**Hand-over note: visit to the ministry's school flying programme**

The programme builds 500 trainer aircraft a year, each up to 6 kg with three retracting legs. It is tendering for the electric retract unit that swings each leg up and down: 1,500 units a year, all alike.

**Performance**
- 90° swing in 4.3 s at 6 V, with 1.18 N·m stall torque at the leg. It must also run at 5 V.
- A leg with its wheel weighs up to 200 g.
- The leg stays up or down with no current.
- Any one leg may take a 3 g landing alone, plus 60 N horizontally at the axle, 150 mm beyond the strut's shoulder.

**Fits existing parts**
- Strut: 12 mm across, ending in a 5 mm pin, 10 mm long, with two flats. It normally stows alongside the unit. Some kits fold it the other way, and the same stock of pieces should serve both.
- Two hardwood rails, 20 mm apart and 10 mm thick. The unit goes in from below on four M3 screws, 24.4 mm along by 30 mm across, heads flush.
- Controller: reverses polarity and cuts off at 0.18 A per volt. It ignores the first 0.1 s and stops after 10 s. Two 0.64 mm pins at 2.54 mm.

**Limits**
- 85 mm long, 42 mm wide and, with the leg up, 30 mm high, without the strut.
- 75 g with its lead.

**Use**
- Grass strips, dust and damp. Three seasons, about 3,000 up-and-down cycles.
- School workshops do the repairs. They have hex keys and ordinary hand tools, and must be able to change a failed drive or a worn moving piece.

**Price**
The tender's ceiling is €90 a unit. Tooling can't be charged separately; it has to be recovered within the first year's units.

## Design

**Holding the leg without loading the screw**

I start with the landing, because it is far harsher than lifting the leg. A 3 g landing on one leg is 3 × 9.81 × 6 = 177 N. With the strut's shoulder 14.5 mm from the pivot, 60 N at the axle acts at 164.5 mm and gives 9.9 N·m. The strut's axis passes 4.1 mm from the pivot, so the landing adds 0.7 N·m. The lock must hold 10.6 N·m. A 200 g leg needs only 0.2 × 9.81 × 0.165 = 0.32 N·m to lift.

A worm and wheel on the pivot is the obvious layout. In 30 mm of height the wheel can be about 20 mm across, so 10.6 N·m puts over 1,000 N on its teeth. With module 0.5 and a 5 mm face, that is over 1,000 MPa at the root. It fails.

A screw pulling a pin through a slotted arm is stronger. If the pin runs in a straight guide 9.8 mm above the pivot, though, the landing still pulls 10.6 × cos² 45° / 0.0098 = 541 N along the screw. The small thrust bearings that fit here stand about 640 N, which leaves little for a harder landing, and only the thread holds the leg.

So I bend the guide. Each side plate gets a cam slot: an arc of 9.8 mm radius about the pivot, then 3.4 mm blends into two ends that point straight away from the pivot at ±45°. On the arc the pin turns the arm. In the last 0.7 mm of each end it moves radially, the arm stands still, and the leg's load meets the slot's sides. At 13.5 mm radius the lock carries 10.6 / 0.0135 = 785 N, or 393 N a plate. The cam is symmetrical, which also serves the kits that fold the other way.

**A drive that has to nod**

The pin rises and falls 1.8 mm along this path. A fixed screw would need that float inside the pin, where there is no room. I let the whole drive rock on two brass stubs at its tail instead; it moves through about 2.2°.

The pin's stroke is 19.1 mm. On an M3 × 0.5 screw that is 38 turns, or 533 rpm for 4.3 s. The largest pull comes at the end of the arc: 1.18 / (0.0098 × cos 30°) = 139 N, and I allow 159 N with friction. The screw then needs 159 N × 1.34 mm × 0.2 = 0.04 N·m. A 10 mm brushed planetary gearmotor, 51.2:1, runs free at 630 rpm and stalls at 0.11 N·m and 1.6 A. The controller's cut-off leaves 0.11 × 1.08 / 1.6 = 0.074 N·m at 6 V and 0.062 at 5 V. The screw's lead angle is 3.4°, so it doesn't run back.

There is no limit switch. The pin meets the slot's end, the current rises and the controller stops. The rotor's swing would jam the thread there, so a disc spring sits on each side of the screw's collar, with 0.15 mm left to give. A thrust ball bearing behind each spring takes pull or push. The screw slides on the motor shaft's flats, which keeps thrust out of the gears.

**Twenty millimetres between the rails**

The plates are 3 mm thick and 12.8 mm apart: 18.8 mm over their faces. The cross pin is 19.6 mm long, but its ends run above the 10 mm rails. The flanges sit under the rails, countersunk from below. The tails are thinned to 2.2 mm, which gives the 14 mm housing 0.2 mm a side.

The trunnion is 7075-T6, because its fork and strut socket are thin. The prong beside each slot is 4.6 mm wide and sees 393 × 3.9 / 13.9 = 110 MPa. It turns on a floating 6 mm steel pin in two bronze bushes. The side load governs here: 9.9 N·m over 14.8 mm, plus half the landing, is 755 N on one bush, or 70 MPa on 6 × 1.8 mm. The bushes sit in blind holes, so the plates shut the pin in and no clip is needed.

The cross pin is brass and is also the nut. Its middle swells to a 6.4 mm hub, because an M3 hole through the 5.14 mm journal would leave only 1.07 mm a side.

**Making 1,500 without tools to pay off**

The price ceiling speaks against die-cast plates. A pair of dies at, say, €15,000 would put €10 on each first-year unit, and the bush seats and cams would still need machining. I mill the plates from 6061-T6 bar and cut cam, pivot seat, stub hole and spacer seats in one clamping, so the two cams line up. The trunnion is milled too. Everything round is turned from bar, with profiles that two chuckings can reach. The aluminium is anodised.

The housing is three turned pieces on M12 × 0.5 threads: nose, tube and cap. An 11 mm pilot lines up the screw's two guide bushes. The gearmotor, bearings, springs, guide bushes, screws and plug are bought.

The twin 26 AWG lead is soldered to the motor's tags, with a 100 nF capacitor across them. The cap turns freely round the lead while it is screwed on. Potting then fills it, so a tug ends at the cap's wall and not at the solder.

**Putting it together, and a school taking it apart**

The drive is built first, then laid in the right plate, which already carries three spacers. The trunnion slides over the cross pin, the pivot pin drops in, and the left plate closes it all with three M3 screws. The plug is crimped on last. For repair, a 2 mm key takes off the left plate, and trunnion, pins and drive lift out. The strut's set screws need a 1.5 mm key and are reached with the leg down.

**Against the brief**

- Swing of 90°: met; the locks are 90° apart.
- Stall torque of 1.18 N·m: met by calculation at 6 V with fresh grease, 0.04 N·m against 0.074. With spent grease the screw may want 0.055 to 0.07 N·m, which is tight at 6 V and which the 5 V cut-off doesn't always leave, so a greasing interval has to be set.
- 4.3 s at 6 V: to be timed. At 533 rpm the motor has 0.017 N·m, and a 200 g leg asks about 0.012.
- Running at 5 V: to be tested, above all backing off a slot's end. I estimate that at up to 0.065 N·m, more than the 0.062 that the cut-off leaves, so the screw must break loose within the first 0.1 s. A hot motor gives only 0.063 N·m even then, so the gearmotor needs a higher stall current at the same torque per amp.
- Holding without current: met, once the pin is in a radial end. If the controller times out early, only the screw holds, and a full landing would pull about 1,250 N on bearings that stand 640 N. How the pilot is warned is an open question to the programme.
- Landing loads: to be tested. The prong's 110 MPa is well under 7075-T6's yield of about 500 MPa, but the bush's 70 MPa still needs its bronze's limit, and I haven't worked out the wall in front of the strut socket. It is only 1.5 mm, and the lower spacer leaves no room for more. With the pin hard against a slot's end, up to 500 N may also reach the screw; that alone bends the cross pin to about 240 MPa. Wall and pin, with the lock's load added, must be worked out before release. The strut's own pin sees 60 × 150 / 12.3 = 730 MPa, so I must ask for its steel.
- Play: two fits of 0.06 mm at 13.5 mm radius give about 1.5 mm at the axle. I accept it so that the pin slides freely.
- Strut: met; a 12 mm strut passes the housing with about 0.5 mm to spare.
- Folding the other way: met. The trunnion is turned round, and the lower spacer moves to a fourth hole.
- Rails and screw pattern: met; the widest piece to pass the 20 mm gap is the 19.6 mm cross pin, and the holes lie 24.4 by 30 mm apart. Flush heads: met. A 5.9 mm head with a 0.25 mm rim, as on the frame's screws, sinks only 0.05 mm into a plain 6 mm countersink and would stand 0.2 mm proud, so the flanges' countersinks lie behind a bore 0.2 mm deep.
- Plug: met, with contacts at 2.54 mm for 0.64 mm pins. Controller's cut-off: met with a cool motor, which stalls at 1.33 A against 0.9 A at 5 V. With a hot motor it is to be tested, as I estimate 0.91 A against 0.9 A at 5 V.
- Size: met with the leg up, at 73.6 × 38 × 26 mm in 85 × 42 × 30. With the leg down the trunnion reaches 5.9 mm below the frame.
- Mass: met, at about 69 g of 75. The pieces add up to 67 g, and the lead's two cores, 0.4 m each at 2.5 g a metre, add 2 g.
- Dust, damp and 3,000 cycles: to be tested. The frame is open and nothing seals the slots or the thread, so they need cleaning and fresh grease.
- Repair: met for the trunnion, its pins and a complete drive. The gearmotor is bonded and potted in, so a dead motor means a new drive. A worn pivot bush, pressed into its blind hole, means a new plate.
- Price: not costed; that must be done against the €90 before tendering. Bar stock without tooling, a brushed motor, no switches and a pin that doubles as the nut all serve it.

design.py (build123d, millimetres) builds the pieces and their assembly, and ends with product, the parts list, where each made piece names the folder of its shop programs. Its other words: bodies: what moves as one, the first standing still; joins: how the copies of a body hold; joints: a tree, each at 0 in the pose drawn; flexible: thin and springy; stops: copies that meet at the end of a range; loops: pins that close a linkage; couples: gears, screws, belts and cables; cables: drawn only; order: each copy with the way it comes from, and how far; show: about six seconds of the product at work; stands: false if it is held, hung or bolted down; mounted: what a wall, door or bench holds; along: threaded on before the wire is fixed; part_of: the larger machine; in_place: wound, tied or threaded where it sits; carries: the load of its use; yearly: how many are made in a year; spec: the ratings, loads, sizes and flows of such a product; drives: what moves each axis; tools: tool points with their payload; unit: two parts of one bought reducer or screw; tolerances: datums, sizes and fits that matter, by piece.

FILE: design.py
"""Electric landing-gear retract for model aircraft to 6 kg.

A gearmotor turns an M3 lead screw, which draws a brass cross pin along a cam slot in each side plate. The pin swings the
forked trunnion through 90 degrees and locks it in the radial ends of the slots. The drive rocks on two stubs at its tail."""

import math

from build123d import *


LENGTH, WIDTH, HEIGHT = 73.6, 18.8, 26
EDGE = 0.2  # edge break
LEAD_IN = 0.3

# Side plates
PLATE_T = 3
GAP = WIDTH - 2 * PLATE_T
BODY_L = 32.4
FRONT_R, THROAT_R = 3, 4.2
TAIL_T, TAIL_STEP_X = 2.2, 34.2  # the tails are relieved inside for the motor housing, down a 45 degree ramp
RELIEF = PLATE_T - TAIL_T
PAD_R = 2.8  # round the drive's stub the tail keeps its full thickness
TAIL_ROOT_Z, TAIL_SLOPE, TAIL_R = 10.5, 7, 1.5
WINDOW_X = (36.4, 53.3)
WINDOW_L, WINDOW_R, WINDOW_ABOVE, WINDOW_BELOW = 14.3, 2.2, 2.6, 3
FLANGE_T, FLANGE_SPAN, FLANGE_R = 2.5, 38, 4
FLANGE_W = (FLANGE_SPAN - GAP) / 2
FOOT_H = 5  # the edge breaks of both faces start here
MOUNT_INSET, MOUNT_SPAN, MOUNT_D = 4, 30, 3.4  # four M3 clearance holes, ISO 273 medium
MOUNT_CSK_D = 6
MOUNT_HOLES = [(x, (MOUNT_SPAN - GAP) / 2) for x in (MOUNT_INSET, BODY_L - MOUNT_INSET)]

# Cam: an arc about the trunnion's pivot, blended into two radial locks
PIVOT_X, PIVOT_Z = 17.5, 8.6
SWING = 90
CAM_R, CAM_BLEND_R, CAM_LOCK_R = 9.8, 3.4, 13.5
SLOT_W = 5.2
LOCK_DX, LOCK_DZ = CAM_LOCK_R * math.sin(math.radians(SWING / 2)), CAM_LOCK_R * math.cos(math.radians(SWING / 2))

# Spacers and their screws; the fourth hole takes the lower spacer when the leg is to fold away from the motor
SPACER_D, SPACER_SEAT, SPACER_PLAY = 5, 1, 0.06  # the ends sit in shallow seats
SPACER_L = GAP + 2 * SPACER_SEAT
UPPER_DX, UPPER_Z, LOWER_DX, LOWER_Z = 13.3, 22.7, 10.8, 5.5
FRAME_HOLES = [(PIVOT_X + side * dx, z) for dx, z in ((UPPER_DX, UPPER_Z), (LOWER_DX, LOWER_Z)) for side in (-1, 1)]
SPACERS = FRAME_HOLES[:3]
SCREW_D, SCREW_PITCH, SCREW_L, SCREW_HEAD_D, SCREW_RIM, SCREW_KEY = 3, 0.5, 8, 5.9, 0.25, 2  # DIN 7991
SCREW_HOLE_D, SINK_D, SINK_RIM = 3.2, 6, 0.2  # the countersink lies behind a short bore that takes the head's rim
SCREW_HEAD_H = SCREW_RIM + (SCREW_HEAD_D - SCREW_D) / 2

# Pivot: a floating pin in two bronze bushes, which stand proud of the plates as the trunnion's thrust faces
PIVOT_D, PIVOT_PLAY, END_PLAY = 6, 0.04, 0.1
BUSH_D, BUSH_PRESS, BUSH_PROUD, BLIND_DEPTH = 8, 0.03, 0.2, 2.3
BUSH_L = BLIND_DEPTH + BUSH_PROUD
PIVOT_L = GAP + 2 * (BLIND_DEPTH - END_PLAY)  # the floors of the blind holes centre it

# Trunnion, about its pivot
TRUNNION_W = GAP - 2 * BUSH_PROUD - END_PLAY
ARM_L, ARM_W, ARM_R, MOUTH_R, FORK_GAP = 14.9, 14.4, 3.5, 0.5, 4.4
BLOCK_TOP, ARM_ROOT_R = 5.3, 2.2
BLOCK_L, BLOCK_BOTTOM, BLOCK_CHAMFER, HEEL_R, TOE_R = 14.5, 8.1, 2.3, 6, 1
STRUT_D, STRUT_DEPTH, STRUT_Z = 5, 10.5, -4.1  # H8 socket for a 5 mm strut pin; a strut of 13 across stows under the housing
STRUT_DRILL_D, STRUT_DRILL_DEPTH = 4.8, 12.5  # to the point of the drill
GRUB_D, GRUB_PITCH, GRUB_L, GRUB_KEY, GRUB_X = 3, 0.5, 3, 1.5, 10.8  # thread-locked on the strut's flats, reached with the leg down

# Cross pin
PIN_D, PIN_L = SLOT_W - 0.06, 19.6
HUB_D, HUB_W = 6.4, FORK_GAP - 0.4  # carries the thread and centres the pin in the fork

# Motor housing: nose, tube and cap, screwed together with medium thread lock, as the joints carry the motor's reaction
HOUSING_D = 14
NOSE_L, TUBE_L, CAP_L = 15, 15.4, 8.6
NOSE_D, NOSE_TAPER_L, SEAM = 11.5, 1.7, 0.1
ROCK_X, ROCK_Z = 70.8, 18.8  # axis of the two stubs
JOINT_D, JOINT_PITCH, JOINT_CORE_D, JOINT_RELIEF_D = 12, 0.5, 11.5, 11.3  # M12 x 0.5
JOINT_L, JOINT_RELIEF, JOINT_THREAD_L, SOCKET_L = 4.3, 1.5, 4.7, 6
PILOT_D, PILOT_PLAY, SPIGOT_L = 11, 0.04, 9  # the tube's spigot runs on past its thread and centres the nose
NOSE_WALL, BOSS_D, CHAMBER_D, MOTOR_BORE_D = 1, 7.6, 9.3, 10.05
WIRE_ROOM_D, CAP_WALL, MOTOR_END_GAP, LEAD_HOLE_D = 7, 1, 0.3, 4.5  # the lead hangs free in its hole while the cap is screwed on
STUB_D, STUB_PLAY, STUB_SHANK_D, STUB_PRESS, STUB_SHANK_L = 4, 0.06, 3, 0.025, 2.8

# Lead screw, in one piece with its journals and collar. Two bushes guide it. On each side of the collar a disc spring
# and a thrust bearing take pull and push; the springs give at the ends of the slots, so that the rotor can't jam the thread
LEAD_D, LEAD_PITCH, LEAD_TIP, LEAD_RUN_OUT = 3, 0.5, 33.9, 1.3  # the tip stands that far ahead of the nose
JOURNAL_D, JOURNAL_PLAY, COLLAR_D, COLLAR_T, SCREW_END_GAP = 4, 0.03, 5.6, 0.8, 0.5
DRIVE_HOLE_L, DRIVE_DRILLED_L = 3.3, 4.6
GUIDE_D, GUIDE_L, GUIDE_PRESS, RING_EDGE = 6, 2, 0.02, 0.15
THRUST_D, THRUST_W, THRUST_WASHER_T, THRUST_BALL_D, THRUST_BALLS = 9, 4, 1.2, 1.6, 6  # F4-9M
DISC_D, DISC_BORE_D, DISC_T, DISC_FREE, DISC_FITTED = 8, 4.2, 0.4, 0.6, 0.55  # DIN 2093 A 8: 78 N as fitted, 270 N when flat

# Gearmotor
MOTOR_D, GEARBOX_L, CAN_L, GEAR_RATIO = 10, 8, 12.5, 51.2
GEARBOX_FACE_T, GEARBOX_BORE_D, CARRIER_D, CARRIER_L = 2, 8.4, 8, 3.7
CAN_END_T, END_BELL_T, CAN_BORE_D, MAGNET_D, MAGNET_L = 1, 1.5, 8.8, 7.2, 7.5
WINDING_D, WINDING_BORE_D, WINDING_L, HUB_T = 8.5, 7.5, 8.3, 0.8
ROTOR_SHAFT_D, PINION_D, PINION_L, COMMUTATOR_D, COMMUTATOR_L = 1, 2.6, 1.8, 2, 1.2
SHAFT_D, SHAFT_FLATS, SHAFT_L, SHAFT_PLAY, COUPLING_PLAY = 2.5, 2, 3.3, 0.04, 0.1
TERMINAL_R, TERMINAL_W, TERMINAL_T, TERMINAL_L = 1.15, 1.4, 0.3, 1.6
CAPACITOR = (2, 1.25, 0.8)  # 0805

# Lead
WIRE_D = 1.2
CORE_Y = TERMINAL_R - TERMINAL_T  # the cores lie apart in the potting, which grips each all round
PLUG_L, PLUG_W, PLUG_T, PLUG_PITCH = 12, 5.2, 2.6, 2.54  # mates with two 0.64 mm square pins at 2.54 mm
CONTACT_L, CONTACT_W, CONTACT_BORE, PLUG_LIP, PLUG_MOUTH = 9.5, 1.7, 0.7, 0.8, 1.1
LATCH_AT, LATCH_L = 3.5, 2.5
PLUG_AT, PLUG_TURN, PLUG_ROLL = (-3.5, -49.4), 15, 27
HANK_Y, TIE_X, TIE_R, TIE_PITCH, TIE_TURNS = -41.2, 28, 2.9, 3.1, 4.5
TIE_W, TIE_T, TIE_RIB_D = 2.4, 0.5, 1.1  # a flat band with its wire in a rib
HANK_Z = TIE_R + TIE_RIB_D / 2

# Stations along the drive's axis, from the stubs toward the tail
CAP_AT = LENGTH - ROCK_X - CAP_L
TUBE_AT = CAP_AT - TUBE_L
NOSE_AT = TUBE_AT - NOSE_L
BOSS_L = GUIDE_L - NOSE_WALL
BOSS_AT = NOSE_AT - BOSS_L
COLLAR_AT = NOSE_AT + NOSE_WALL + THRUST_W + DISC_FITTED
BULKHEAD_AT = COLLAR_AT + COLLAR_T + DISC_FITTED + THRUST_W
GEARBOX_AT = BULKHEAD_AT + GUIDE_L
CAN_AT = GEARBOX_AT + GEARBOX_L
TERMINAL_AT = CAN_AT + CAN_L
LEAD_AT = NOSE_AT - LEAD_TIP
LEAD_L = GEARBOX_AT - SCREW_END_GAP - LEAD_AT
JOURNAL_Z, COLLAR_Z = BOSS_AT - LEAD_IN - LEAD_AT, COLLAR_AT - LEAD_AT  # from the screw's tip
THREAD_L = JOURNAL_Z - LEAD_RUN_OUT
BULKHEAD_Z, GEARBOX_Z = BULKHEAD_AT - TUBE_AT, GEARBOX_AT - TUBE_AT  # from the tube's shoulder
CAP_FLOOR = TERMINAL_AT + MOTOR_END_GAP - CAP_AT
POTTING_L = CAP_AT + CAP_L - TERMINAL_AT
STUB_AT = GAP / 2 - END_PLAY  # the cap's flats, between the pads of the tails
FLAT_Z = -CAP_AT - PAD_R - LEAD_IN

# The pin at the front lock, seen from the stubs
PIN_X, PIN_Z = PIVOT_X - LOCK_DX, PIVOT_Z + LOCK_DZ
PIN_REACH = math.hypot(ROCK_X - PIN_X, ROCK_Z - PIN_Z)
STROKE = PIN_REACH - math.hypot(ROCK_X - PIVOT_X - LOCK_DX, ROCK_Z - PIN_Z)
TILT = math.degrees(math.atan2(ROCK_Z - PIN_Z, ROCK_X - PIN_X))

BASE = (Align.CENTER, Align.CENTER, Align.MIN)
LEFT, RIGHT = Rot(90, 0, 0), Rot(-90, 0, 0)  # turn +z toward the left and the right side


def corners(sketch, *points):
    """The sketch's vertices nearest to the points."""
    return [sketch.vertices().sort_by_distance((*point, 0))[0] for point in points]


def turned(profile):
    """Half section of a round piece from (diameter, z) pairs, to revolve about z."""
    with BuildSketch(Plane.XZ) as section:
        Polygon(*[(d / 2, z) for d, z in profile], align=None)
    return section.sketch


def tail_z(x):
    """Height of the tail's lower edge."""
    return TAIL_ROOT_Z + (x - BODY_L) * math.tan(math.radians(TAIL_SLOPE))


def plate_outline():
    with BuildSketch() as outline:
        Polygon((0, 0), (BODY_L, 0), (BODY_L, TAIL_ROOT_Z), (LENGTH, tail_z(LENGTH)), (LENGTH, HEIGHT), (0, HEIGHT), align=None)
        fillet(corners(outline, (0, HEIGHT)), FRONT_R)
        fillet(corners(outline, (BODY_L, TAIL_ROOT_Z)), THROAT_R)
        fillet(corners(outline, (LENGTH, tail_z(LENGTH)), (LENGTH, HEIGHT)), TAIL_R)
    return outline.sketch


def window_outline(x):
    top, end = HEIGHT - WINDOW_ABOVE, x + WINDOW_L
    with BuildSketch() as window:
        Polygon((x, tail_z(x) + WINDOW_BELOW), (end, tail_z(end) + WINDOW_BELOW), (end, top), (x, top), align=None)
        fillet(window.vertices(), WINDOW_R)
    return window.sketch


def cam_path():
    """The slot: its middle swings the trunnion, its radial ends lock it."""
    pivot = Vector(PIVOT_X, PIVOT_Z)
    along = Vector(LOCK_DX, LOCK_DZ).normalized()
    lock_start = along * math.sqrt(CAM_R**2 + 2 * CAM_R * CAM_BLEND_R)
    arc_end = (lock_start + along.rotate(Axis.Z, 90) * CAM_BLEND_R).normalized() * CAM_R
    front, rear = [[pivot + (side * p.X, p.Y) for p in (along * CAM_LOCK_R, lock_start, arc_end)] for side in (-1, 1)]
    with BuildLine() as path:
        lock = Line(front[0], front[1])
        blend = TangentArc(front[1], front[2], tangent=lock % 1)
        arc = TangentArc(front[2], rear[2], tangent=blend % 1)
        TangentArc(rear[2], rear[1], tangent=arc % 1)
        Line(rear[1], rear[0])
    return path.wire()


def cam_outline():
    with BuildSketch() as slot:
        SlotArc(cam_path(), SLOT_W)
    return slot.sketch


def flange_outline():
    with BuildSketch() as flange:
        Rectangle(BODY_L, FLANGE_W, align=(Align.MIN, Align.MAX))
        fillet(flange.vertices().group_by(Axis.Y)[0], FLANGE_R)
    return flange.sketch


def pad_outline():
    """The corner of the tail that bears the drive's stub."""
    corner = (ROCK_X - PAD_R, ROCK_Z + PAD_R)
    with BuildSketch() as pad:
        with Locations(corner):
            Rectangle(HEIGHT, HEIGHT, align=(Align.MIN, Align.MAX))
        fillet(corners(pad, corner), PAD_R)
    return pad.sketch


def inner_seats():
    """Place, diameter and depth of the blind seats in a plate's inner face."""
    return [*((at, SPACER_D + SPACER_PLAY, SPACER_SEAT) for at in FRAME_HOLES), ((PIVOT_X, PIVOT_Z), BUSH_D, BLIND_DEPTH), ((ROCK_X, ROCK_Z), STUB_D, BLIND_DEPTH)]


def make_left_plate():
    """Origin: the front end of the edge between the inner face and the mounting face."""
    inner, outer = Plane.XZ, Plane.XZ.offset(PLATE_T)
    with BuildPart() as plate:
        with BuildSketch(inner):
            add(plate_outline())
            for opening in (cam_outline(), *(window_outline(x) for x in WINDOW_X)):
                add(opening, mode=Mode.SUBTRACT)
        extrude(amount=PLATE_T)
        outside, *_, inside = plate.faces().sort_by(Axis.Y)
        chamfer([*outside.edges(), *inside.outer_wire().edges()], EDGE)
        chamfer(plate.faces().sort_by(Axis.Y)[-1].inner_wires().sort_by(Axis.X)[0].edges(), LEAD_IN)
        Box(BODY_L, PLATE_T, FOOT_H, align=(Align.MIN, Align.MAX, Align.MIN))
        extrude(flange_outline(), amount=FLANGE_T)
        with Locations((0, -FLANGE_W, FLANGE_T)):  # edge break along the flange
            Box(2 * BODY_L, EDGE * math.sqrt(2), EDGE * math.sqrt(2), rotation=(45, 0, 0), mode=Mode.SUBTRACT)
        with BuildSketch():  # ramp
            Polygon((TAIL_STEP_X, 0), (TAIL_STEP_X + RELIEF, -RELIEF), (TAIL_STEP_X + RELIEF, 0), align=None)
        extrude(amount=HEIGHT, dir=(0, 0, 1), mode=Mode.SUBTRACT)
        with BuildSketch(inner):  # relief
            with Locations((TAIL_STEP_X + RELIEF, 0)):
                Rectangle(LENGTH, HEIGHT + 1, align=(Align.MIN, Align.MIN))
            add(pad_outline(), mode=Mode.SUBTRACT)
        extrude(amount=RELIEF, mode=Mode.SUBTRACT)
        with Locations(outer), Locations(*FRAME_HOLES):
            Hole(SINK_D / 2, SINK_RIM)
            with Locations((0, 0, -SINK_RIM)):
                CounterSinkHole(SCREW_HOLE_D / 2, SINK_D / 2, PLATE_T, counter_sink_angle=90)
        for at, d, depth in inner_seats():
            with Locations(inner), Locations(at):
                Cylinder(d / 2, depth, align=BASE, mode=Mode.SUBTRACT)
                Cone(d / 2 + LEAD_IN, d / 2, LEAD_IN, align=BASE, mode=Mode.SUBTRACT)
        with Locations(Plane.XY.rotated((180, 0, 0))), Locations(*MOUNT_HOLES):
            Hole(MOUNT_CSK_D / 2, SINK_RIM)
            with Locations((0, 0, -SINK_RIM)):
                CounterSinkHole(MOUNT_D / 2, MOUNT_CSK_D / 2, FLANGE_T, counter_sink_angle=90)
        with Locations(*[(x, -y, FLANGE_T - EDGE) for x, y in MOUNT_HOLES]):
            Cone(MOUNT_D / 2, MOUNT_D / 2 + EDGE, EDGE, align=BASE, mode=Mode.SUBTRACT)
    return plate.part


def make_right_plate():
    with BuildPart() as plate:
        add(make_left_plate())
        mirror(about=Plane.XZ, mode=Mode.REPLACE)
    return plate.part


def on_arm(along, across):
    """A point of the trunnion's arm, which leans forward by half the swing."""
    point = Vector(across, along).rotate(Axis.Z, SWING / 2)
    return point.X, point.Y


def trunnion_outline():
    lean = math.radians(SWING / 2)
    root = on_arm((BLOCK_TOP - ARM_W / 2 * math.sin(lean)) / math.cos(lean), ARM_W / 2)
    heel = on_arm((ARM_W / 2 * math.sin(lean) - BLOCK_BOTTOM) / math.cos(lean), -ARM_W / 2)
    tips, toe = [on_arm(ARM_L, side * ARM_W / 2) for side in (1, -1)], (BLOCK_L, -BLOCK_BOTTOM)
    with BuildSketch() as outline:
        Polygon(heel, toe, (BLOCK_L, BLOCK_TOP - BLOCK_CHAMFER), (BLOCK_L - BLOCK_CHAMFER, BLOCK_TOP), root, *tips, align=None)
        fillet(corners(outline, *tips), ARM_R)
        fillet(corners(outline, root), ARM_ROOT_R)
        fillet(corners(outline, heel), HEEL_R)
        fillet(corners(outline, toe), TOE_R)
        with Locations(on_arm(ARM_L, 0)):
            SlotCenterToCenter(2 * (ARM_L - CAM_R + EDGE), SLOT_W, rotation=90 + SWING / 2, mode=Mode.SUBTRACT)
        fillet(corners(outline, on_arm(ARM_L, SLOT_W / 2), on_arm(ARM_L, -SLOT_W / 2)), MOUTH_R)
    return outline.sketch


def make_trunnion():
    """Origin: the middle of the pivot."""
    with BuildPart() as trunnion:
        extrude(Plane.XZ * trunnion_outline(), amount=TRUNNION_W / 2, both=True)
        with BuildSketch(Plane.XZ) as fork:  # the lead screw passes between the arms
            Rectangle(3 * ARM_L, 3 * ARM_L)
            with Locations((-BLOCK_TOP, BLOCK_TOP)):
                Rectangle(2 * ARM_L, 2 * ARM_L, align=(Align.MIN, Align.MAX), mode=Mode.SUBTRACT)
            fillet(corners(fork, (-BLOCK_TOP, BLOCK_TOP)), BLOCK_TOP)
        extrude(amount=FORK_GAP / 2, both=True, mode=Mode.SUBTRACT)
        with Locations(Plane.XZ.offset(TRUNNION_W / 2), Plane.XZ.offset(-TRUNNION_W / 2) * Rot(180, 0, 0)):
            CounterSinkHole(PIVOT_D / 2, PIVOT_D / 2 + LEAD_IN, TRUNNION_W, counter_sink_angle=90)
        with Locations(Plane.XZ), Locations((GRUB_X, STRUT_Z)):
            Cylinder(GRUB_D / 2, TRUNNION_W, mode=Mode.SUBTRACT)
        with Locations(Plane.YZ.offset(BLOCK_L)), Locations((0, STRUT_Z)):
            CounterSinkHole(STRUT_D / 2, STRUT_D / 2 + LEAD_IN, STRUT_DEPTH, counter_sink_angle=90)
        socket = Plane((BLOCK_L, 0, STRUT_Z), z_dir=(-1, 0, 0))
        drilled = turned([(0, 0), (STRUT_DRILL_D, 0), (STRUT_DRILL_D, STRUT_DRILL_DEPTH - 0.3 * STRUT_DRILL_D), (0, STRUT_DRILL_DEPTH)])
        revolve(socket * drilled, Axis(socket.origin, socket.z_dir), mode=Mode.SUBTRACT)
    return trunnion.part


def make_pivot_pin():
    with BuildPart() as pin:
        Cylinder((PIVOT_D - PIVOT_PLAY) / 2, PIVOT_L, align=BASE)
        chamfer(pin.edges().filter_by(GeomType.CIRCLE), LEAD_IN)
    return pin.part


def make_pivot_bush():
    with BuildPart() as bush:
        Cylinder((BUSH_D + BUSH_PRESS) / 2, BUSH_L, align=BASE)
        Hole(PIVOT_D / 2)
        chamfer(bush.edges().filter_by(GeomType.CIRCLE), LEAD_IN)
    return bush.part


def make_spacer():
    with BuildPart() as spacer:
        Cylinder(SPACER_D / 2, SPACER_L, align=BASE)
        chamfer(spacer.edges().filter_by(GeomType.CIRCLE), LEAD_IN)
        Hole(SCREW_D / 2)  # tapped through
    return spacer.part


def pin_profile():
    """One half, from its end to the hub."""
    return [(PIN_D - 2 * LEAD_IN, PIN_L / 2), (PIN_D, PIN_L / 2 - LEAD_IN), (PIN_D, HUB_W / 2), (HUB_D - 2 * EDGE, HUB_W / 2), (HUB_D, HUB_W / 2 - EDGE)]


def make_cross_pin():
    """The lead screw's nut. Origin: the middle of its thread."""
    with BuildPart() as pin:
        revolve(turned([(0, PIN_L / 2), *pin_profile(), (HUB_D, 0), (0, 0)]), Axis.Z)
        mirror(about=Plane.XY)
        Cylinder(LEAD_D / 2, 2 * HUB_D, rotation=(0, 90, 0), mode=Mode.SUBTRACT)
    return pin.part


def shaft_section(play=0):
    """The gearmotor's shaft with its two flats, which look along x."""
    with BuildSketch() as section:
        Circle((SHAFT_D + play) / 2)
        Rectangle(SHAFT_FLATS + play, 2 * SHAFT_D, mode=Mode.INTERSECT)
    return section.sketch


def screw_profile():
    """From the tip over the thread, the front journal and the collar to the driven end."""
    journal = JOURNAL_D - JOURNAL_PLAY
    return [(LEAD_D - 2 * LEAD_IN, 0), (LEAD_D, LEAD_IN), (LEAD_D, JOURNAL_Z - (journal - LEAD_D) / 2), (journal, JOURNAL_Z), (journal, COLLAR_Z), (COLLAR_D, COLLAR_Z),
            (COLLAR_D, COLLAR_Z + COLLAR_T), (journal, COLLAR_Z + COLLAR_T), (journal, LEAD_L - LEAD_IN), (journal - 2 * LEAD_IN, LEAD_L)]


def make_lead_screw():
    """It slides on the gearmotor's flats, so neither thrust nor side load reaches the gears. Origin: its tip."""
    core, mouth = SHAFT_FLATS + COUPLING_PLAY, SHAFT_FLATS + COUPLING_PLAY + 2 * LEAD_IN
    with BuildPart() as screw:
        revolve(turned([(0, 0), *screw_profile(), (mouth, LEAD_L), (core, LEAD_L - LEAD_IN),
                        (core, LEAD_L - DRIVE_DRILLED_L), (0, LEAD_L - DRIVE_DRILLED_L - 0.3 * core)]), Axis.Z)
        extrude(Plane.XY.offset(LEAD_L) * shaft_section(COUPLING_PLAY), amount=-DRIVE_HOLE_L, mode=Mode.SUBTRACT)
    return screw.part


def spigot_profile():
    """Male half of a housing joint, from the start of its thread over the relief to the seam."""
    return [(JOINT_RELIEF_D, -JOINT_L), (JOINT_D, (JOINT_D - JOINT_RELIEF_D) / 2 - JOINT_L), (JOINT_D, -JOINT_RELIEF), (JOINT_RELIEF_D, -JOINT_RELIEF),
            (JOINT_RELIEF_D, 0), (HOUSING_D - 2 * SEAM, 0), (HOUSING_D, SEAM)]


def socket_profile(mouth, bore):
    """Female half of a housing joint, from the seam over the thread and its run-out into the bore."""
    return [(HOUSING_D, mouth - SEAM), (HOUSING_D - 2 * SEAM, mouth), (JOINT_D, mouth), (JOINT_D, mouth - JOINT_THREAD_L), (JOINT_CORE_D, mouth - JOINT_THREAD_L),
            (JOINT_CORE_D, mouth - SOCKET_L), (bore, mouth - SOCKET_L - (JOINT_CORE_D - bore) / 2)]


def chamber_profile(mouth, floor):
    """Room of a thrust bearing, from its mouth over its floor through the seat of a guide bush."""
    way, seat = math.copysign(1, floor - mouth), GUIDE_D - GUIDE_PRESS
    return [(CHAMBER_D + 2 * LEAD_IN, mouth), (CHAMBER_D, mouth + way * LEAD_IN), (CHAMBER_D, floor), (seat + 2 * LEAD_IN, floor), (seat, floor + way * LEAD_IN),
            (seat, floor + way * GUIDE_L)]


def nose_bore():
    """Behind the thread: the seat of the tube's pilot, then the chamber."""
    step = NOSE_L - SPIGOT_L - LEAD_IN
    return [(PILOT_D, step), *chamber_profile(step, NOSE_WALL)]


def make_nose():
    """Origin: its front face, behind the boss."""
    with BuildPart() as nose:
        revolve(turned([(BOSS_D - 2 * LEAD_IN, -BOSS_L), (BOSS_D, LEAD_IN - BOSS_L), (BOSS_D, 0), (NOSE_D, 0), (HOUSING_D, NOSE_TAPER_L),
                        *socket_profile(NOSE_L, PILOT_D), *nose_bore()]), Axis.Z)
    return nose.part


def pilot_profile():
    pilot = PILOT_D - PILOT_PLAY
    return [(pilot - 2 * LEAD_IN, -SPIGOT_L), (pilot, LEAD_IN - SPIGOT_L), (pilot, -JOINT_L - (JOINT_RELIEF_D - pilot) / 2)]


def make_motor_tube():
    """Origin: the shoulder that the nose seats on."""
    with BuildPart() as tube:
        revolve(turned([*pilot_profile(), *spigot_profile(), *socket_profile(TUBE_L, MOTOR_BORE_D), (MOTOR_BORE_D, GEARBOX_Z), *chamber_profile(-SPIGOT_L, BULKHEAD_Z)[::-1]]), Axis.Z)
    return tube.part


def make_end_cap():
    """Origin: the shoulder that seats on the tube."""
    with BuildPart() as cap:
        revolve(turned([(MOTOR_BORE_D, -JOINT_L), *spigot_profile(), (HOUSING_D, CAP_L - LEAD_IN), (HOUSING_D - 2 * LEAD_IN, CAP_L), (LEAD_HOLE_D + 2 * LEAD_IN, CAP_L),
                        (LEAD_HOLE_D, CAP_L - LEAD_IN), (LEAD_HOLE_D, CAP_L - CAP_WALL), (WIRE_ROOM_D, CAP_L - CAP_WALL), (WIRE_ROOM_D, CAP_FLOOR), (MOTOR_BORE_D, CAP_FLOOR)]), Axis.Z)
        with Locations((0, 0, FLAT_Z)), PolarLocations(STUB_AT, 2, start_angle=90):
            Box(HOUSING_D, HOUSING_D, CAP_L, align=(Align.MIN, Align.CENTER, Align.MIN), mode=Mode.SUBTRACT)
        with Locations((0, 0, -CAP_AT)), Locations(LEFT, RIGHT), Locations((0, 0, STUB_AT)):
            CounterSinkHole(STUB_SHANK_D / 2, STUB_SHANK_D / 2 + EDGE, STUB_AT, counter_sink_angle=90)
    return cap.part


def stub_profile():
    shank, journal = STUB_SHANK_D + STUB_PRESS, STUB_D - STUB_PLAY
    return [(shank - 2 * EDGE, -STUB_SHANK_L), (shank, 2 * EDGE - STUB_SHANK_L), (shank, 0), (journal, 0), (journal, BLIND_DEPTH - LEAD_IN), (journal - 2 * LEAD_IN, BLIND_DEPTH)]


def make_stub():
    """Origin: its shoulder."""
    with BuildPart() as stub:
        revolve(turned([(0, -STUB_SHANK_L), *stub_profile(), (0, BLIND_DEPTH)]), Axis.Z)
    return stub.part


# Bought parts


def make_frame_screw():
    with BuildPart() as screw:
        revolve(turned([(0, 0), (SCREW_HEAD_D, 0), (SCREW_HEAD_D, -SCREW_RIM), (SCREW_D, -SCREW_HEAD_H), (SCREW_D, LEAD_IN - SCREW_L), (SCREW_D - 2 * LEAD_IN, -SCREW_L),
                        (0, -SCREW_L)]), Axis.Z)
        with BuildSketch():
            RegularPolygon(SCREW_KEY / 2, 6, major_radius=False)
        extrude(amount=-0.4 * SCREW_D, mode=Mode.SUBTRACT)
    return screw.part


def make_strut_screw():
    with BuildPart() as screw:
        revolve(turned([(0, 0), (GRUB_D, 0), (GRUB_D, GRUB_PITCH - GRUB_L), (GRUB_D - 2 * GRUB_PITCH, -GRUB_L), (0, -GRUB_L)]), Axis.Z)
        with BuildSketch():
            RegularPolygon(GRUB_KEY / 2, 6, major_radius=False)
        extrude(amount=-0.4 * GRUB_L, mode=Mode.SUBTRACT)
    return screw.part


def make_guide_bush():
    with BuildPart() as bush:
        Cylinder(GUIDE_D / 2, GUIDE_L, align=BASE)
        Hole(JOURNAL_D / 2)
        chamfer(bush.edges().filter_by(GeomType.CIRCLE), RING_EDGE)
    return bush.part


def make_disc_spring():
    """Drawn free. Origin: the face that its inner edge bears on."""
    with BuildPart() as disc:
        revolve(turned([(DISC_BORE_D, 0), (DISC_D, DISC_FREE - DISC_T), (DISC_D, DISC_FREE), (DISC_BORE_D, DISC_T)]), Axis.Z)
    return disc.part


def make_thrust_shaft_washer():
    """With the balls and their cage."""
    with BuildPart() as washer:
        Cylinder(THRUST_D / 2 - 0.1, THRUST_WASHER_T, align=BASE)
        with Locations((0, 0, THRUST_W / 2)):
            Cylinder(THRUST_D / 2 - 0.2, THRUST_BALL_D / 3)
            with PolarLocations((THRUST_D + JOURNAL_D) / 4, THRUST_BALLS):
                Sphere(THRUST_BALL_D / 2)
        with Locations((0, 0, THRUST_WASHER_T)):
            Cylinder(JOURNAL_D / 2 + 0.6, THRUST_BALL_D / 2, align=BASE)
        Hole(JOURNAL_D / 2)
        chamfer(washer.faces().sort_by(Axis.Z)[0].inner_wires()[0].edges(), RING_EDGE)
    return washer.part


def make_thrust_housing_washer():
    with BuildPart() as washer:
        with Locations((0, 0, THRUST_W - THRUST_WASHER_T)):
            Cylinder(THRUST_D / 2, THRUST_WASHER_T, align=BASE)
        Hole(JOURNAL_D / 2 + 0.1)
    return washer.part


def make_gearbox_case():
    """Origin: its front face."""
    with BuildPart() as case:
        revolve(turned([(SHAFT_D + SHAFT_PLAY, 0), (MOTOR_D - 2 * LEAD_IN, 0), (MOTOR_D, LEAD_IN), (MOTOR_D, GEARBOX_L),
                        (GEARBOX_BORE_D, GEARBOX_L), (GEARBOX_BORE_D, GEARBOX_FACE_T), (SHAFT_D + SHAFT_PLAY, GEARBOX_FACE_T)]), Axis.Z)
    return case.part


def make_gearbox_output():
    """The shaft with the planet stages behind it."""
    with BuildPart() as output:
        extrude(shaft_section(), amount=-SHAFT_L)
        revolve(turned([(SHAFT_D - 2 * LEAD_IN, -SHAFT_L), (SHAFT_D + 2 * LEAD_IN, -SHAFT_L), (SHAFT_D + 2 * LEAD_IN, 2 * LEAD_IN - SHAFT_L)]), Axis.Z, mode=Mode.SUBTRACT)
        Cylinder(SHAFT_D / 2, GEARBOX_FACE_T + END_PLAY, align=BASE)
        with Locations((0, 0, GEARBOX_FACE_T + END_PLAY)):
            Cylinder(CARRIER_D / 2, CARRIER_L, align=BASE)
        with Locations((0, 0, GEARBOX_FACE_T + END_PLAY + CARRIER_L)), PolarLocations((CARRIER_D + PINION_D + EDGE) / 4, 3):
            Cylinder((CARRIER_D - PINION_D - EDGE) / 4 - END_PLAY, PINION_L, align=BASE)
    return output.part


def make_motor_can():
    """Can, inner magnet and closed end bell with its two tags. Origin: its front face."""
    bore, magnet_end = ROTOR_SHAFT_D + SHAFT_PLAY, CAN_END_T + MAGNET_L
    with BuildPart() as can:
        revolve(turned([(bore, 0), (MOTOR_D, 0), (MOTOR_D, CAN_L), (0, CAN_L), (0, CAN_L - END_BELL_T), (CAN_BORE_D, CAN_L - END_BELL_T), (CAN_BORE_D, CAN_END_T),
                        (MAGNET_D, CAN_END_T), (MAGNET_D, magnet_end), (bore, magnet_end)]), Axis.Z)
        with Locations((0, TERMINAL_R, CAN_L), (0, -TERMINAL_R, CAN_L)):
            Box(TERMINAL_W, TERMINAL_T, TERMINAL_L, align=BASE)
    return can.part


def make_motor_rotor():
    """Bell-shaped winding, commutator and sun pinion."""
    with BuildPart() as rotor:
        with Locations((0, 0, CAN_END_T + EDGE)):
            Cylinder(WINDING_D / 2, WINDING_L, align=BASE)
            Cylinder(WINDING_BORE_D / 2, WINDING_L - HUB_T, align=BASE, mode=Mode.SUBTRACT)
            Cylinder(ROTOR_SHAFT_D / 2, WINDING_L, align=BASE)
        with Locations((0, 0, CAN_END_T + EDGE + WINDING_L)):
            Cylinder(COMMUTATOR_D / 2, COMMUTATOR_L, align=BASE)
        with Locations((0, 0, -EDGE - PINION_L)):
            Cylinder(ROTOR_SHAFT_D / 2, PINION_L + CAN_END_T + 2 * EDGE, align=BASE)
            Cylinder(PINION_D / 2, PINION_L, align=BASE)
    return rotor.part


def make_capacitor():
    with BuildPart() as capacitor:
        Box(CAPACITOR[1], CAPACITOR[0], CAPACITOR[2], align=BASE)
    return capacitor.part


def make_potting():
    """Fills the closed cap round tags, capacitor and cores; a pull on the lead ends at the cap's wall. Origin: the motor's end bell."""
    wall = POTTING_L - CAP_WALL
    with BuildPart() as potting:
        revolve(turned([(0, 0), (WIRE_ROOM_D, 0), (WIRE_ROOM_D, wall), (LEAD_HOLE_D, wall), (LEAD_HOLE_D, POTTING_L - LEAD_IN), (LEAD_HOLE_D + 2 * LEAD_IN, POTTING_L), (0, POTTING_L)]), Axis.Z)
        with GridLocations(0, 2 * TERMINAL_R, 1, 2):
            Box(TERMINAL_W, TERMINAL_T, TERMINAL_L, align=BASE, mode=Mode.SUBTRACT)
        with Locations((0, 0, EDGE)):
            add(make_capacitor(), mode=Mode.SUBTRACT)
        with Locations((0, 0, EDGE + CAPACITOR[2])), GridLocations(0, 2 * CORE_Y, 1, 2):
            Cylinder(WIRE_D / 2, POTTING_L, align=BASE, mode=Mode.SUBTRACT)
    return potting.part


def make_plug_housing():
    """Origin: the middle of its mating face; the lead leaves along +x."""
    with BuildPart() as plug:
        Box(PLUG_L, PLUG_W, PLUG_T, align=(Align.MIN, Align.CENTER, Align.CENTER))
        for start, size in ((0, PLUG_MOUTH), (PLUG_LIP, CONTACT_W)):
            with BuildSketch(Plane.YZ.offset(start)):
                with GridLocations(PLUG_PITCH, 0, 2, 1):
                    Rectangle(size, size)
            extrude(amount=PLUG_L, mode=Mode.SUBTRACT)
        with Locations((LATCH_AT, 0, -PLUG_T / 2)), GridLocations(0, PLUG_PITCH, 1, 2):
            Box(LATCH_L, PLUG_MOUTH, PLUG_T / 2, mode=Mode.SUBTRACT)
    return plug.part


def make_contact():
    with BuildPart() as contact:
        with BuildSketch(Plane.YZ):
            Rectangle(CONTACT_W, CONTACT_W)
        extrude(amount=CONTACT_L)
        Box(0.6 * CONTACT_L, CONTACT_BORE, CONTACT_BORE, align=(Align.MIN, Align.CENTER, Align.CENTER), mode=Mode.SUBTRACT)
    return contact.part


def make_twist_tie():
    with BuildPart() as tie:
        with BuildLine():
            coil = Helix(TIE_PITCH, TIE_TURNS * TIE_PITCH, TIE_R, lefthand=True)
        with BuildSketch(Plane(coil @ 0, x_dir=(1, 0, 0), z_dir=coil % 0)):
            SlotOverall(TIE_W, TIE_T, rotation=90)
            Circle(TIE_RIB_D / 2)
        sweep(is_frenet=True)
    return tie.part


# Places
DRIVE = Pos(ROCK_X, 0, ROCK_Z) * Rot(0, 90 - TILT, 0)
PLUG_Z = (PLUG_W * math.sin(math.radians(PLUG_ROLL)) + PLUG_T * math.cos(math.radians(PLUG_ROLL))) / 2
PLUG = Pos(*PLUG_AT, PLUG_Z) * Rot(0, 0, PLUG_TURN) * Rot(PLUG_ROLL, 0, 0)
PIVOT = Pos(PIVOT_X, 0, PIVOT_Z)


def on_drive(station, y=0):
    return DRIVE * Pos(0, y, station)

if __name__ == "__main__":
    spacer, frame_screw, strut_screw, stub, contact = make_spacer(), make_frame_screw(), make_strut_screw(), make_stub(), make_contact()
    pivot_bush, guide_bush, disc_spring = make_pivot_bush(), make_guide_bush(), make_disc_spring()
    shaft_washer, housing_washer = make_thrust_shaft_washer(), make_thrust_housing_washer()
    collar_faces = [on_drive(COLLAR_AT) * Rot(180, 0, 0), on_drive(COLLAR_AT + COLLAR_T)]
    assembly = Compound(children=[
        Location((0, -GAP / 2, 0)) * make_left_plate(),  # Left plate-1
        Location((0, GAP / 2, 0)) * make_right_plate(),  # Right plate-1
        *[Pos(x, -SPACER_L / 2, z) * RIGHT * spacer for x, z in SPACERS],  # Spacer
        *[Pos(x, 0, z) * side * Pos(0, 0, WIDTH / 2) * frame_screw for side in (LEFT, RIGHT) for x, z in SPACERS],  # Frame screw
        PIVOT * make_trunnion(),  # Trunnion-1
        PIVOT * RIGHT * Pos(0, 0, -PIVOT_L / 2) * make_pivot_pin(),  # Pivot pin-1
        *[PIVOT * side * Pos(0, 0, GAP / 2 - BUSH_PROUD) * pivot_bush for side in (LEFT, RIGHT)],  # Pivot bush
        *[PIVOT * Pos(GRUB_X, 0, STRUT_Z) * side * Pos(0, 0, STRUT_D / 2 + GRUB_L) * strut_screw for side in (LEFT, RIGHT)],  # Strut set screw
        on_drive(-PIN_REACH) * Rot(0, 90, 0) * RIGHT * make_cross_pin(),  # Cross pin-1
        on_drive(LEAD_AT) * make_lead_screw(),  # Lead screw-1
        *[on_drive(station) * guide_bush for station in (BOSS_AT, BULKHEAD_AT)],  # Guide bush
        *[face * disc_spring for face in collar_faces],  # Disc spring
        *[face * Pos(0, 0, DISC_FITTED) * shaft_washer for face in collar_faces],  # Thrust bearing shaft washer
        *[face * Pos(0, 0, DISC_FITTED) * housing_washer for face in collar_faces],  # Thrust bearing housing washer
        on_drive(NOSE_AT) * make_nose(),  # Housing nose-1
        on_drive(TUBE_AT) * make_motor_tube(),  # Motor tube-1
        on_drive(CAP_AT) * make_end_cap(),  # End cap-1
        *[DRIVE * side * Pos(0, 0, STUB_AT) * stub for side in (LEFT, RIGHT)],  # Pivot stub
        on_drive(GEARBOX_AT) * make_gearbox_case(),  # Gearbox case-1
        on_drive(GEARBOX_AT) * make_gearbox_output(),  # Gearbox output-1
        on_drive(CAN_AT) * make_motor_can(),  # Motor can-1
        on_drive(CAN_AT) * make_motor_rotor(),  # Motor rotor-1
        on_drive(TERMINAL_AT + EDGE) * make_capacitor(),  # Suppression capacitor-1
        on_drive(TERMINAL_AT) * make_potting(),  # Potting-1
        PLUG * make_plug_housing(),  # Plug housing-1
        *[PLUG * Pos(PLUG_LIP, side * PLUG_PITCH / 2, 0) * contact for side in (1, -1)],  # Plug contact
        Pos(TIE_X, HANK_Y, HANK_Z) * Rot(0, 90, 0) * make_twist_tie(),  # Twist tie-1
    ])


def point(place):
    return list(place.position)


def thread(d, pitch, start, end, male=False):
    return {"male": male, "d": d, "pitch": pitch, "from": list(start), "to": list(end)}


def plate_tolerances(side):
    """The bush's seat, from the floor of a spacer's seat."""
    (x, z), y = SPACERS[0], side * BLIND_DEPTH / 2
    seat = [PIVOT_X + BUSH_D / 2, y, PIVOT_Z]
    return {"datums": [[x, side * SPACER_SEAT, z + (SPACER_D + SCREW_HOLE_D) / 4], seat, [ROCK_X - STUB_D / 2, y, ROCK_Z]],
            "features": [{"at": seat, "size": "H7"}, {"at": [PIVOT_X, side * BLIND_DEPTH, PIVOT_Z], "place": END_BAND}]}


def core(side):
    """Way of one core of the twin lead: from its motor tag through the potting, folded into a hank, to its contact."""
    y, ahead, back = side * WIRE_D / 2, (1, 0, 0), (-1, 0, 0)

    def through_tie(across, up, heading):
        return [((x, HANK_Y + across * WIRE_D + y, HANK_Z + up * WIRE_D), heading) for x in (TIE_X - 1, TIE_X + TIE_TURNS * TIE_PITCH + 1)[::heading[0]]]

    free = [
        ((86, 1.6 + y, 20.5 + y / 2), (1, 0, 0)), ((95 + y, -6, 16.5 + y), (-0.1, -1, -0.5)), ((80 + y, -27.5, 11.5 + y), (-0.8, -0.7, -0.2)), ((61, -38.6 + y, 7), (-1, -0.2, -0.1)),
        *through_tie(0.4, 1.4, back),
        ((16, -37.5 + y, 7.2), (-1, 0.25, 0.1)), ((12.4, -36.8 + y, 4), (0, 0.1, -1)), ((16.5, -37.2 + y, 0.8), (1, -0.2, 0)),
        *through_tie(1, -0.6, ahead),
        ((63, -38.6 + y, 1), ahead), ((67, -40.4 + y, 3.9), (0, -0.6, 1)), ((63, -42.2 + y, 6.8), back),
        *through_tie(1, 0.4, back),
        ((14, -41.6 + y, 7), (-1, -0.1, 0.1)), ((9, -40.8 + y, 3.9), (0, 0.2, -1)), ((13, -40 + y, 0.8), ahead),
        *through_tie(-1, 0.4, ahead),
        ((62.5, -44.8 + y, 6.8), ahead), ((66.5, -43 + y, 3.9), (0, 0.6, -1)), ((62.5, -41.2 + y, 1), back),
        *through_tie(-1, -0.6, back),
        ((17, -44.7 + y, 2.8 + y / 2), (-1, -0.25, 0))]
    way = [["drive", point(on_drive(TERMINAL_AT + dz, side * CORE_Y)), AXIS] for dz in (TERMINAL_L, POTTING_L + WIRE_D)]
    way += [["frame", list(at), list(heading)] for at, heading in free]
    way += [["frame", point(PLUG * Pos(x, side * PLUG_PITCH / 2, 0)), [-v for v in PLUG_WAY]] for x in (PLUG_L + 0.5, PLUG_LIP + CONTACT_L)]
    return way


def on_cam(share):
    """Swing of the trunnion and rock of the drive, with the cross pin that far along its slot."""
    pin = cam_path() @ share
    swing = SWING / 2 + math.degrees(math.atan2(pin.X - PIVOT_X, pin.Y - PIVOT_Z))
    return {"swing": round(swing, 3), "rock": round(TILT - math.degrees(math.atan2(ROCK_Z - pin.Y, ROCK_X - pin.X)), 3)}


AIRCRAFT_KG, STALL_TORQUE, TRAVEL_SECONDS, CAM_STEPS = 6, 1.18, 4.3, 24
CAM = [on_cam(k / CAM_STEPS) for k in range(CAM_STEPS + 1)]
ROCK_RANGE = [extreme(step["rock"] for step in CAM) for extreme in (min, max)]
AXIS = [math.cos(math.radians(TILT)), 0, math.sin(math.radians(TILT))]
FORWARD = [-v for v in AXIS]
PLUG_WAY = [math.cos(math.radians(PLUG_TURN)), math.sin(math.radians(PLUG_TURN)), 0]
ARM_WAY = [-LOCK_DX / CAM_LOCK_R, 0, LOCK_DZ / CAM_LOCK_R]
TO_LEFT, TO_RIGHT = [0, -1, 0], [0, 1, 0]
GEARMOTOR = "planetary gear motor 10 mm, coreless, brushed, 6 V, 51.2:1, 630 rpm, stall 0.11 N m at 1.6 A"
THRUST_BEARING = "thrust ball bearing F4-9M, 4 x 9 x 4"
SOCKET = "servo-style plug, 2-pole housing with crimp socket contacts, 2.54 mm pitch, 3 A"
ANODISED = "natural anodised aluminium"
END_BAND, STACK_BAND, PRESS_BAND = 0.02, 0.03, [-0.01, 0]  # they keep the trunnion's end play, the disc springs' preload and the press fits
SEAM_R, FLOOR_R = (HOUSING_D + JOINT_D) / 4, (CHAMBER_D + GUIDE_D) / 4

product = {
    "name": "Electric landing-gear retract for RC aircraft, 6 kg class",
    "yearly": 1500,
    "pieces": {
        "Left plate": {"folder": "left_plate", "material": "aluminium 6061-T6", "finish": ANODISED},
        "Right plate": {"folder": "right_plate", "material": "aluminium 6061-T6", "finish": ANODISED},
        "Spacer": {"folder": "spacer", "material": "brass C360", "finish": "brass", "threads": [thread(SCREW_D, SCREW_PITCH, (0, 0, 0), (0, 0, SPACER_L))]},
        "Trunnion": {"folder": "trunnion", "material": "aluminium 7075-T6", "finish": ANODISED,
                     "threads": [thread(GRUB_D, GRUB_PITCH, (GRUB_X, -TRUNNION_W / 2, STRUT_Z), (GRUB_X, TRUNNION_W / 2, STRUT_Z))]},
        "Cross pin": {"folder": "cross_pin", "material": "brass C360", "finish": "brass", "threads": [thread(LEAD_D, LEAD_PITCH, (-HUB_D / 2, 0, 0), (HUB_D / 2, 0, 0))]},
        "Lead screw": {"folder": "lead_screw", "material": "steel C45", "finish": "blackened steel", "threads": [thread(LEAD_D, LEAD_PITCH, (0, 0, 0), (0, 0, THREAD_L), True)]},
        "Pivot pin": {"folder": "pivot_pin", "material": "steel C45", "finish": "blackened steel"},
        "Pivot bush": {"folder": "pivot_bush", "material": "phosphor bronze", "finish": "bronze"},
        "Housing nose": {"folder": "nose", "material": "aluminium 6061-T6", "finish": ANODISED, "threads": [thread(JOINT_D, JOINT_PITCH, (0, 0, NOSE_L), (0, 0, NOSE_L - JOINT_THREAD_L))]},
        "Motor tube": {"folder": "motor_tube", "material": "aluminium 6061-T6", "finish": ANODISED,
                       "threads": [thread(JOINT_D, JOINT_PITCH, (0, 0, -JOINT_L), (0, 0, -JOINT_RELIEF), True), thread(JOINT_D, JOINT_PITCH, (0, 0, TUBE_L), (0, 0, TUBE_L - JOINT_THREAD_L))]},
        "End cap": {"folder": "end_cap", "material": "aluminium 6061-T6", "finish": ANODISED, "threads": [thread(JOINT_D, JOINT_PITCH, (0, 0, -JOINT_L), (0, 0, -JOINT_RELIEF), True)]},
        "Pivot stub": {"folder": "stub", "material": "brass C360", "finish": "brass"},
        "Frame screw": {"bought": "countersunk socket screw DIN 7991 M3x8, 10.9, thread lock", "material": "steel", "finish": "blackened steel", "grams": 0.45,
                        "threads": [thread(SCREW_D, SCREW_PITCH, (0, 0, -SCREW_HEAD_H), (0, 0, -SCREW_L), True)]},
        "Strut set screw": {"bought": "ISO4026 M3x3", "finish": "blackened steel"},
        "Guide bush": {"bought": "sintered bronze bush 4 x 6 x 2", "material": "sintered bronze", "finish": "bronze", "grams": 0.2},
        "Disc spring": {"bought": "disc spring DIN 2093 A, 8 x 4.2 x 0.4, 210 N", "material": "spring steel 51CrV4", "finish": "phosphated, dark grey", "grams": 0.11, "flexible": True},
        "Thrust bearing shaft washer": {"bought": THRUST_BEARING, "material": "bearing steel", "finish": "steel", "grams": 0.65},
        "Thrust bearing housing washer": {"bought": THRUST_BEARING, "material": "bearing steel", "finish": "steel", "grams": 0.45},
        "Gearbox case": {"bought": GEARMOTOR, "material": "steel", "finish": "steel", "grams": 2.1},
        "Gearbox output": {"bought": GEARMOTOR, "material": "steel", "finish": "brass", "grams": 1.5},
        "Motor can": {"bought": GEARMOTOR, "material": "steel", "finish": "zinc steel", "grams": 4.3},
        "Motor rotor": {"bought": GEARMOTOR, "material": "steel", "finish": "copper", "grams": 0.6},
        "Suppression capacitor": {"bought": "ceramic capacitor 100 nF 50 V, 0805", "material": "ceramic", "finish": "#b08d57 plastic", "grams": 0.01},
        "Potting": {"bought": "polyurethane potting resin, Shore A 80, 0.2 ml", "material": "polyurethane", "finish": "black rubber", "grams": 0.2},
        "Plug housing": {"bought": SOCKET, "material": "PA6", "finish": "black plastic", "grams": 0.15},
        "Plug contact": {"bought": SOCKET, "material": "brass", "finish": "brass", "grams": 0.07},
        "Twist tie": {"bought": "twist tie, PVC-covered wire 1.5 x 120", "material": "PVC", "finish": "black plastic", "grams": 0.4},
    },
    "bodies": {
        "frame": ["Left plate-1", "Right plate-1"],
        "drive": ["Housing nose-1", "Motor tube-1", "End cap-1", "Pivot stub-1", "Pivot stub-2", "Gearbox case-1", "Motor can-1", "Guide bush-1", "Guide bush-2",
                  "Thrust bearing housing washer-1", "Thrust bearing housing washer-2", "Suppression capacitor-1", "Potting-1"],
        "spindle": ["Lead screw-1", "Gearbox output-1", "Disc spring-1", "Disc spring-2", "Thrust bearing shaft washer-1", "Thrust bearing shaft washer-2"],
        "rotor": ["Motor rotor-1"],
        "nut": ["Cross pin-1"],
        "trunnion": ["Trunnion-1", "Pivot pin-1", "Strut set screw-1", "Strut set screw-2"],
    },
    "joins": [
        ["Pivot bush-1", "Left plate-1", "press"], ["Pivot bush-2", "Right plate-1", "press"],
        ["Pivot stub-1", "End cap-1", "press"], ["Pivot stub-2", "End cap-1", "press"],
        ["Guide bush-1", "Housing nose-1", "press"], ["Guide bush-2", "Motor tube-1", "press"],
        ["Gearbox case-1", "Motor tube-1", "glue"],  # epoxy on 240 mm2 against the bulkhead: 0.1 MPa at stall
        ["Housing nose-1", "Motor tube-1", "glue"], ["End cap-1", "Motor tube-1", "glue"],  # the thread lock of the housing's joints
        ["Suppression capacitor-1", "Motor can-1", "solder"],
        ["Potting-1", "End cap-1", "glue"],
    ],
    "tolerances": {
        "Left plate": plate_tolerances(-1),
        "Right plate": plate_tolerances(1),
        "Spacer": {"features": [{"at": [(SPACER_D + SCREW_D) / 4, 0, 0], "place": END_BAND}]},
        "Trunnion": {"datums": [[BUSH_D, -TRUNNION_W / 2, 0], [PIVOT_D / 2, 0, 0], [BUSH_D, 0, -BLOCK_BOTTOM]], "features": [{"at": [BUSH_D, TRUNNION_W / 2, 0], "place": END_BAND}]},
        "Pivot bush": {"features": [{"at": [(BUSH_D + BUSH_PRESS) / 2, 0, BUSH_L / 2], "size": PRESS_BAND}, {"at": [(BUSH_D + PIVOT_D) / 4, 0, BUSH_L], "place": END_BAND}]},
        "Pivot stub": {"features": [{"at": [(STUB_SHANK_D + STUB_PRESS) / 2, 0, -STUB_SHANK_L / 2], "size": PRESS_BAND}]},
        "Housing nose": {"datums": [[SEAM_R, 0, NOSE_L], [PILOT_D / 2, 0, NOSE_L - SPIGOT_L + 1]], "features": [{"at": [FLOOR_R, 0, NOSE_WALL], "place": STACK_BAND}]},
        "Motor tube": {"datums": [[SEAM_R, 0, 0], [(PILOT_D - PILOT_PLAY) / 2, 0, 1 - SPIGOT_L]], "features": [{"at": [FLOOR_R, 0, BULKHEAD_Z], "place": STACK_BAND}]},
        "Lead screw": {"datums": [[(COLLAR_D + JOURNAL_D) / 4, 0, COLLAR_Z], [(JOURNAL_D - JOURNAL_PLAY) / 2, 0, COLLAR_Z - 1]],
                       "features": [{"at": [(COLLAR_D + JOURNAL_D) / 4, 0, COLLAR_Z + COLLAR_T], "place": STACK_BAND}]},
    },
    "joints": [
        {"name": "swing", "type": "hinge", "on": "frame", "moves": "trunnion", "at": point(PIVOT), "axis": TO_RIGHT, "range": [0, SWING]},
        {"name": "rock", "type": "hinge", "on": "frame", "moves": "drive", "at": point(DRIVE), "axis": TO_RIGHT, "range": ROCK_RANGE},
        {"name": "stroke", "type": "slide", "on": "drive", "moves": "nut", "at": [PIN_X, 0, PIN_Z], "axis": AXIS, "range": [0, STROKE]},
        {"name": "lead screw", "type": "hinge", "on": "drive", "moves": "spindle", "at": point(on_drive(NOSE_AT)), "axis": AXIS},
        {"name": "rotor", "type": "hinge", "on": "drive", "moves": "rotor", "at": point(on_drive(CAN_AT)), "axis": AXIS},
    ],
    "stops": [{"joint": "stroke", "at": 0, "between": ["Cross pin-1", "Left plate-1"]}],
    "loops": [{"between": ["trunnion", "nut"], "type": "slot", "at": [PIN_X, 0, PIN_Z], "axis": TO_RIGHT, "along": ARM_WAY}],
    "couples": [
        {"follows": "lead screw", "drive": "stroke", "ratio": -360 / LEAD_PITCH, "between": ["Lead screw-1", "Cross pin-1"]},
        {"follows": "rotor", "drive": "lead screw", "ratio": GEAR_RATIO, "between": ["Motor rotor-1", "Gearbox output-1"], "unit": True},
    ],
    # Thread, slots, pivots and thrust bearings run in MoS2 grease. The screw locks itself.
    # At the worst place of the cam 1.18 N m asks 0.04 N m of the gearmotor, and 0.055 to 0.07 N m once the grease is spent.
    # The motor turns the lead screw, and the swing follows through pin and cam; its ratings stand at the swing
    "drives": [{"joint": "swing", "by": ["Motor can-1", "Motor rotor-1"], "rated": 0.4, "peak": STALL_TORQUE, "speed": SWING / TRAVEL_SECONDS}],
    "tools": [{"on": "Trunnion-1", "at": [PIVOT_X + BLOCK_L, 0, PIVOT_Z + STRUT_Z], "payload_kg": AIRCRAFT_KG / 3}],  # borne when locked; it lifts only the leg
    "carries": [{"on": ["Trunnion-1"], "newtons": 3 * 9.81 * AIRCRAFT_KG, "way": [0, 0, 1]}],  # a 3 g landing on one leg
    # Supply: one rail, 5 to 6 V of either polarity from an H-bridge in the aircraft's retract controller, 1.6 A at stall.
    # Motor: the twin 26 AWG lead (2 A) runs from the plug (3 A) to its two tags, with 100 nF across them.
    # No brake, encoder or limit switch: when the cross pin meets an end of its slots, the controller cuts off at 0.18 A a volt
    # (0.9 A at 5 V, 1.08 A at 6 V), which the stalled motor passes up to 100 C. It overlooks the first 0.1 s, and stops after 10 s in any case.
    "cables": [{"d": WIRE_D, "finish": finish, "through": core(side)} for side, finish in ((1, "#e8381e plastic"), (-1, "#7a3526 plastic"))],
    # The bare lead is soldered on with the capacitor. The cap turns freely round it and is potted when tight; the plug is crimped on last.
    "order": [
        {"group": "nose", "steps": [
            {"put": ["Housing nose-1"]},
            {"put": ["Guide bush-1"], "from": AXIS, "travel": 18}]},
        {"group": "cap", "steps": [
            {"put": ["End cap-1"]},
            {"put": ["Pivot stub-1"], "from": TO_LEFT, "travel": 6},
            {"put": ["Pivot stub-2"], "from": TO_RIGHT, "travel": 6}]},
        {"group": "drive", "steps": [
            {"put": ["Motor tube-1"]},
            {"put": ["Guide bush-2"], "from": FORWARD, "travel": 10},
            {"put": ["Gearbox case-1", "Gearbox output-1", "Motor can-1", "Motor rotor-1"], "from": AXIS, "travel": 25},
            {"put": ["Suppression capacitor-1"], "from": AXIS, "travel": 5},
            {"put": ["@cap"], "from": AXIS, "travel": 12},
            {"put": ["Potting-1"], "in_place": "poured"},
            {"put": ["Thrust bearing shaft washer-2", "Thrust bearing housing washer-2"], "from": FORWARD, "travel": 8},
            {"put": ["Disc spring-2"], "from": FORWARD, "travel": 5},
            {"put": ["Lead screw-1"], "from": FORWARD, "travel": 10},
            {"put": ["Disc spring-1"], "from": FORWARD, "travel": 42},
            {"put": ["Thrust bearing shaft washer-1", "Thrust bearing housing washer-1"], "from": FORWARD, "travel": 42},
            {"put": ["@nose"], "from": FORWARD, "travel": 52},
            {"put": ["Cross pin-1"], "from": FORWARD, "travel": 12}]},
        {"group": "trunnion", "steps": [
            {"put": ["Trunnion-1"]},
            {"put": ["Strut set screw-1"], "from": TO_LEFT, "travel": 6},
            {"put": ["Strut set screw-2"], "from": TO_RIGHT, "travel": 6}]},
        {"group": "left side", "steps": [
            {"put": ["Left plate-1"]},
            {"put": ["Pivot bush-1"], "from": TO_RIGHT, "travel": 5}]},
        {"put": ["Right plate-1"]},
        {"put": ["Pivot bush-2", "Spacer-1", "Spacer-2", "Spacer-3"], "from": TO_LEFT, "travel": 10},
        {"put": ["Frame screw-4", "Frame screw-5", "Frame screw-6"], "from": TO_RIGHT, "travel": 12},
        {"put": ["@drive"], "from": TO_LEFT, "travel": 25},
        {"put": ["@trunnion"], "from": [-v for v in ARM_WAY], "travel": 35},
        {"put": ["Pivot pin-1"], "from": TO_LEFT, "travel": 20},
        {"put": ["@left side"], "from": TO_LEFT, "travel": 10},
        {"put": ["Frame screw-1", "Frame screw-2", "Frame screw-3"], "from": TO_LEFT, "travel": 12},
        {"put": ["Plug housing-1", "Plug contact-1", "Plug contact-2"], "from": [0, 0, 1], "travel": 10},
        {"put": ["Twist tie-1"], "in_place": "wound"},
    ],
    "show": [{"move": to, "seconds": TRAVEL_SECONDS / CAM_STEPS, "steady": True} for to in CAM[1:] + CAM[-2::-1]],
    "stands": False,
    "mounted": ["Left plate-1", "Right plate-1"],
    "part_of": "model aircraft",
    "spec": {"grams": 69, "volts": 6, "loads": [{"joint": "swing", "newton_metres": STALL_TORQUE}]},
}
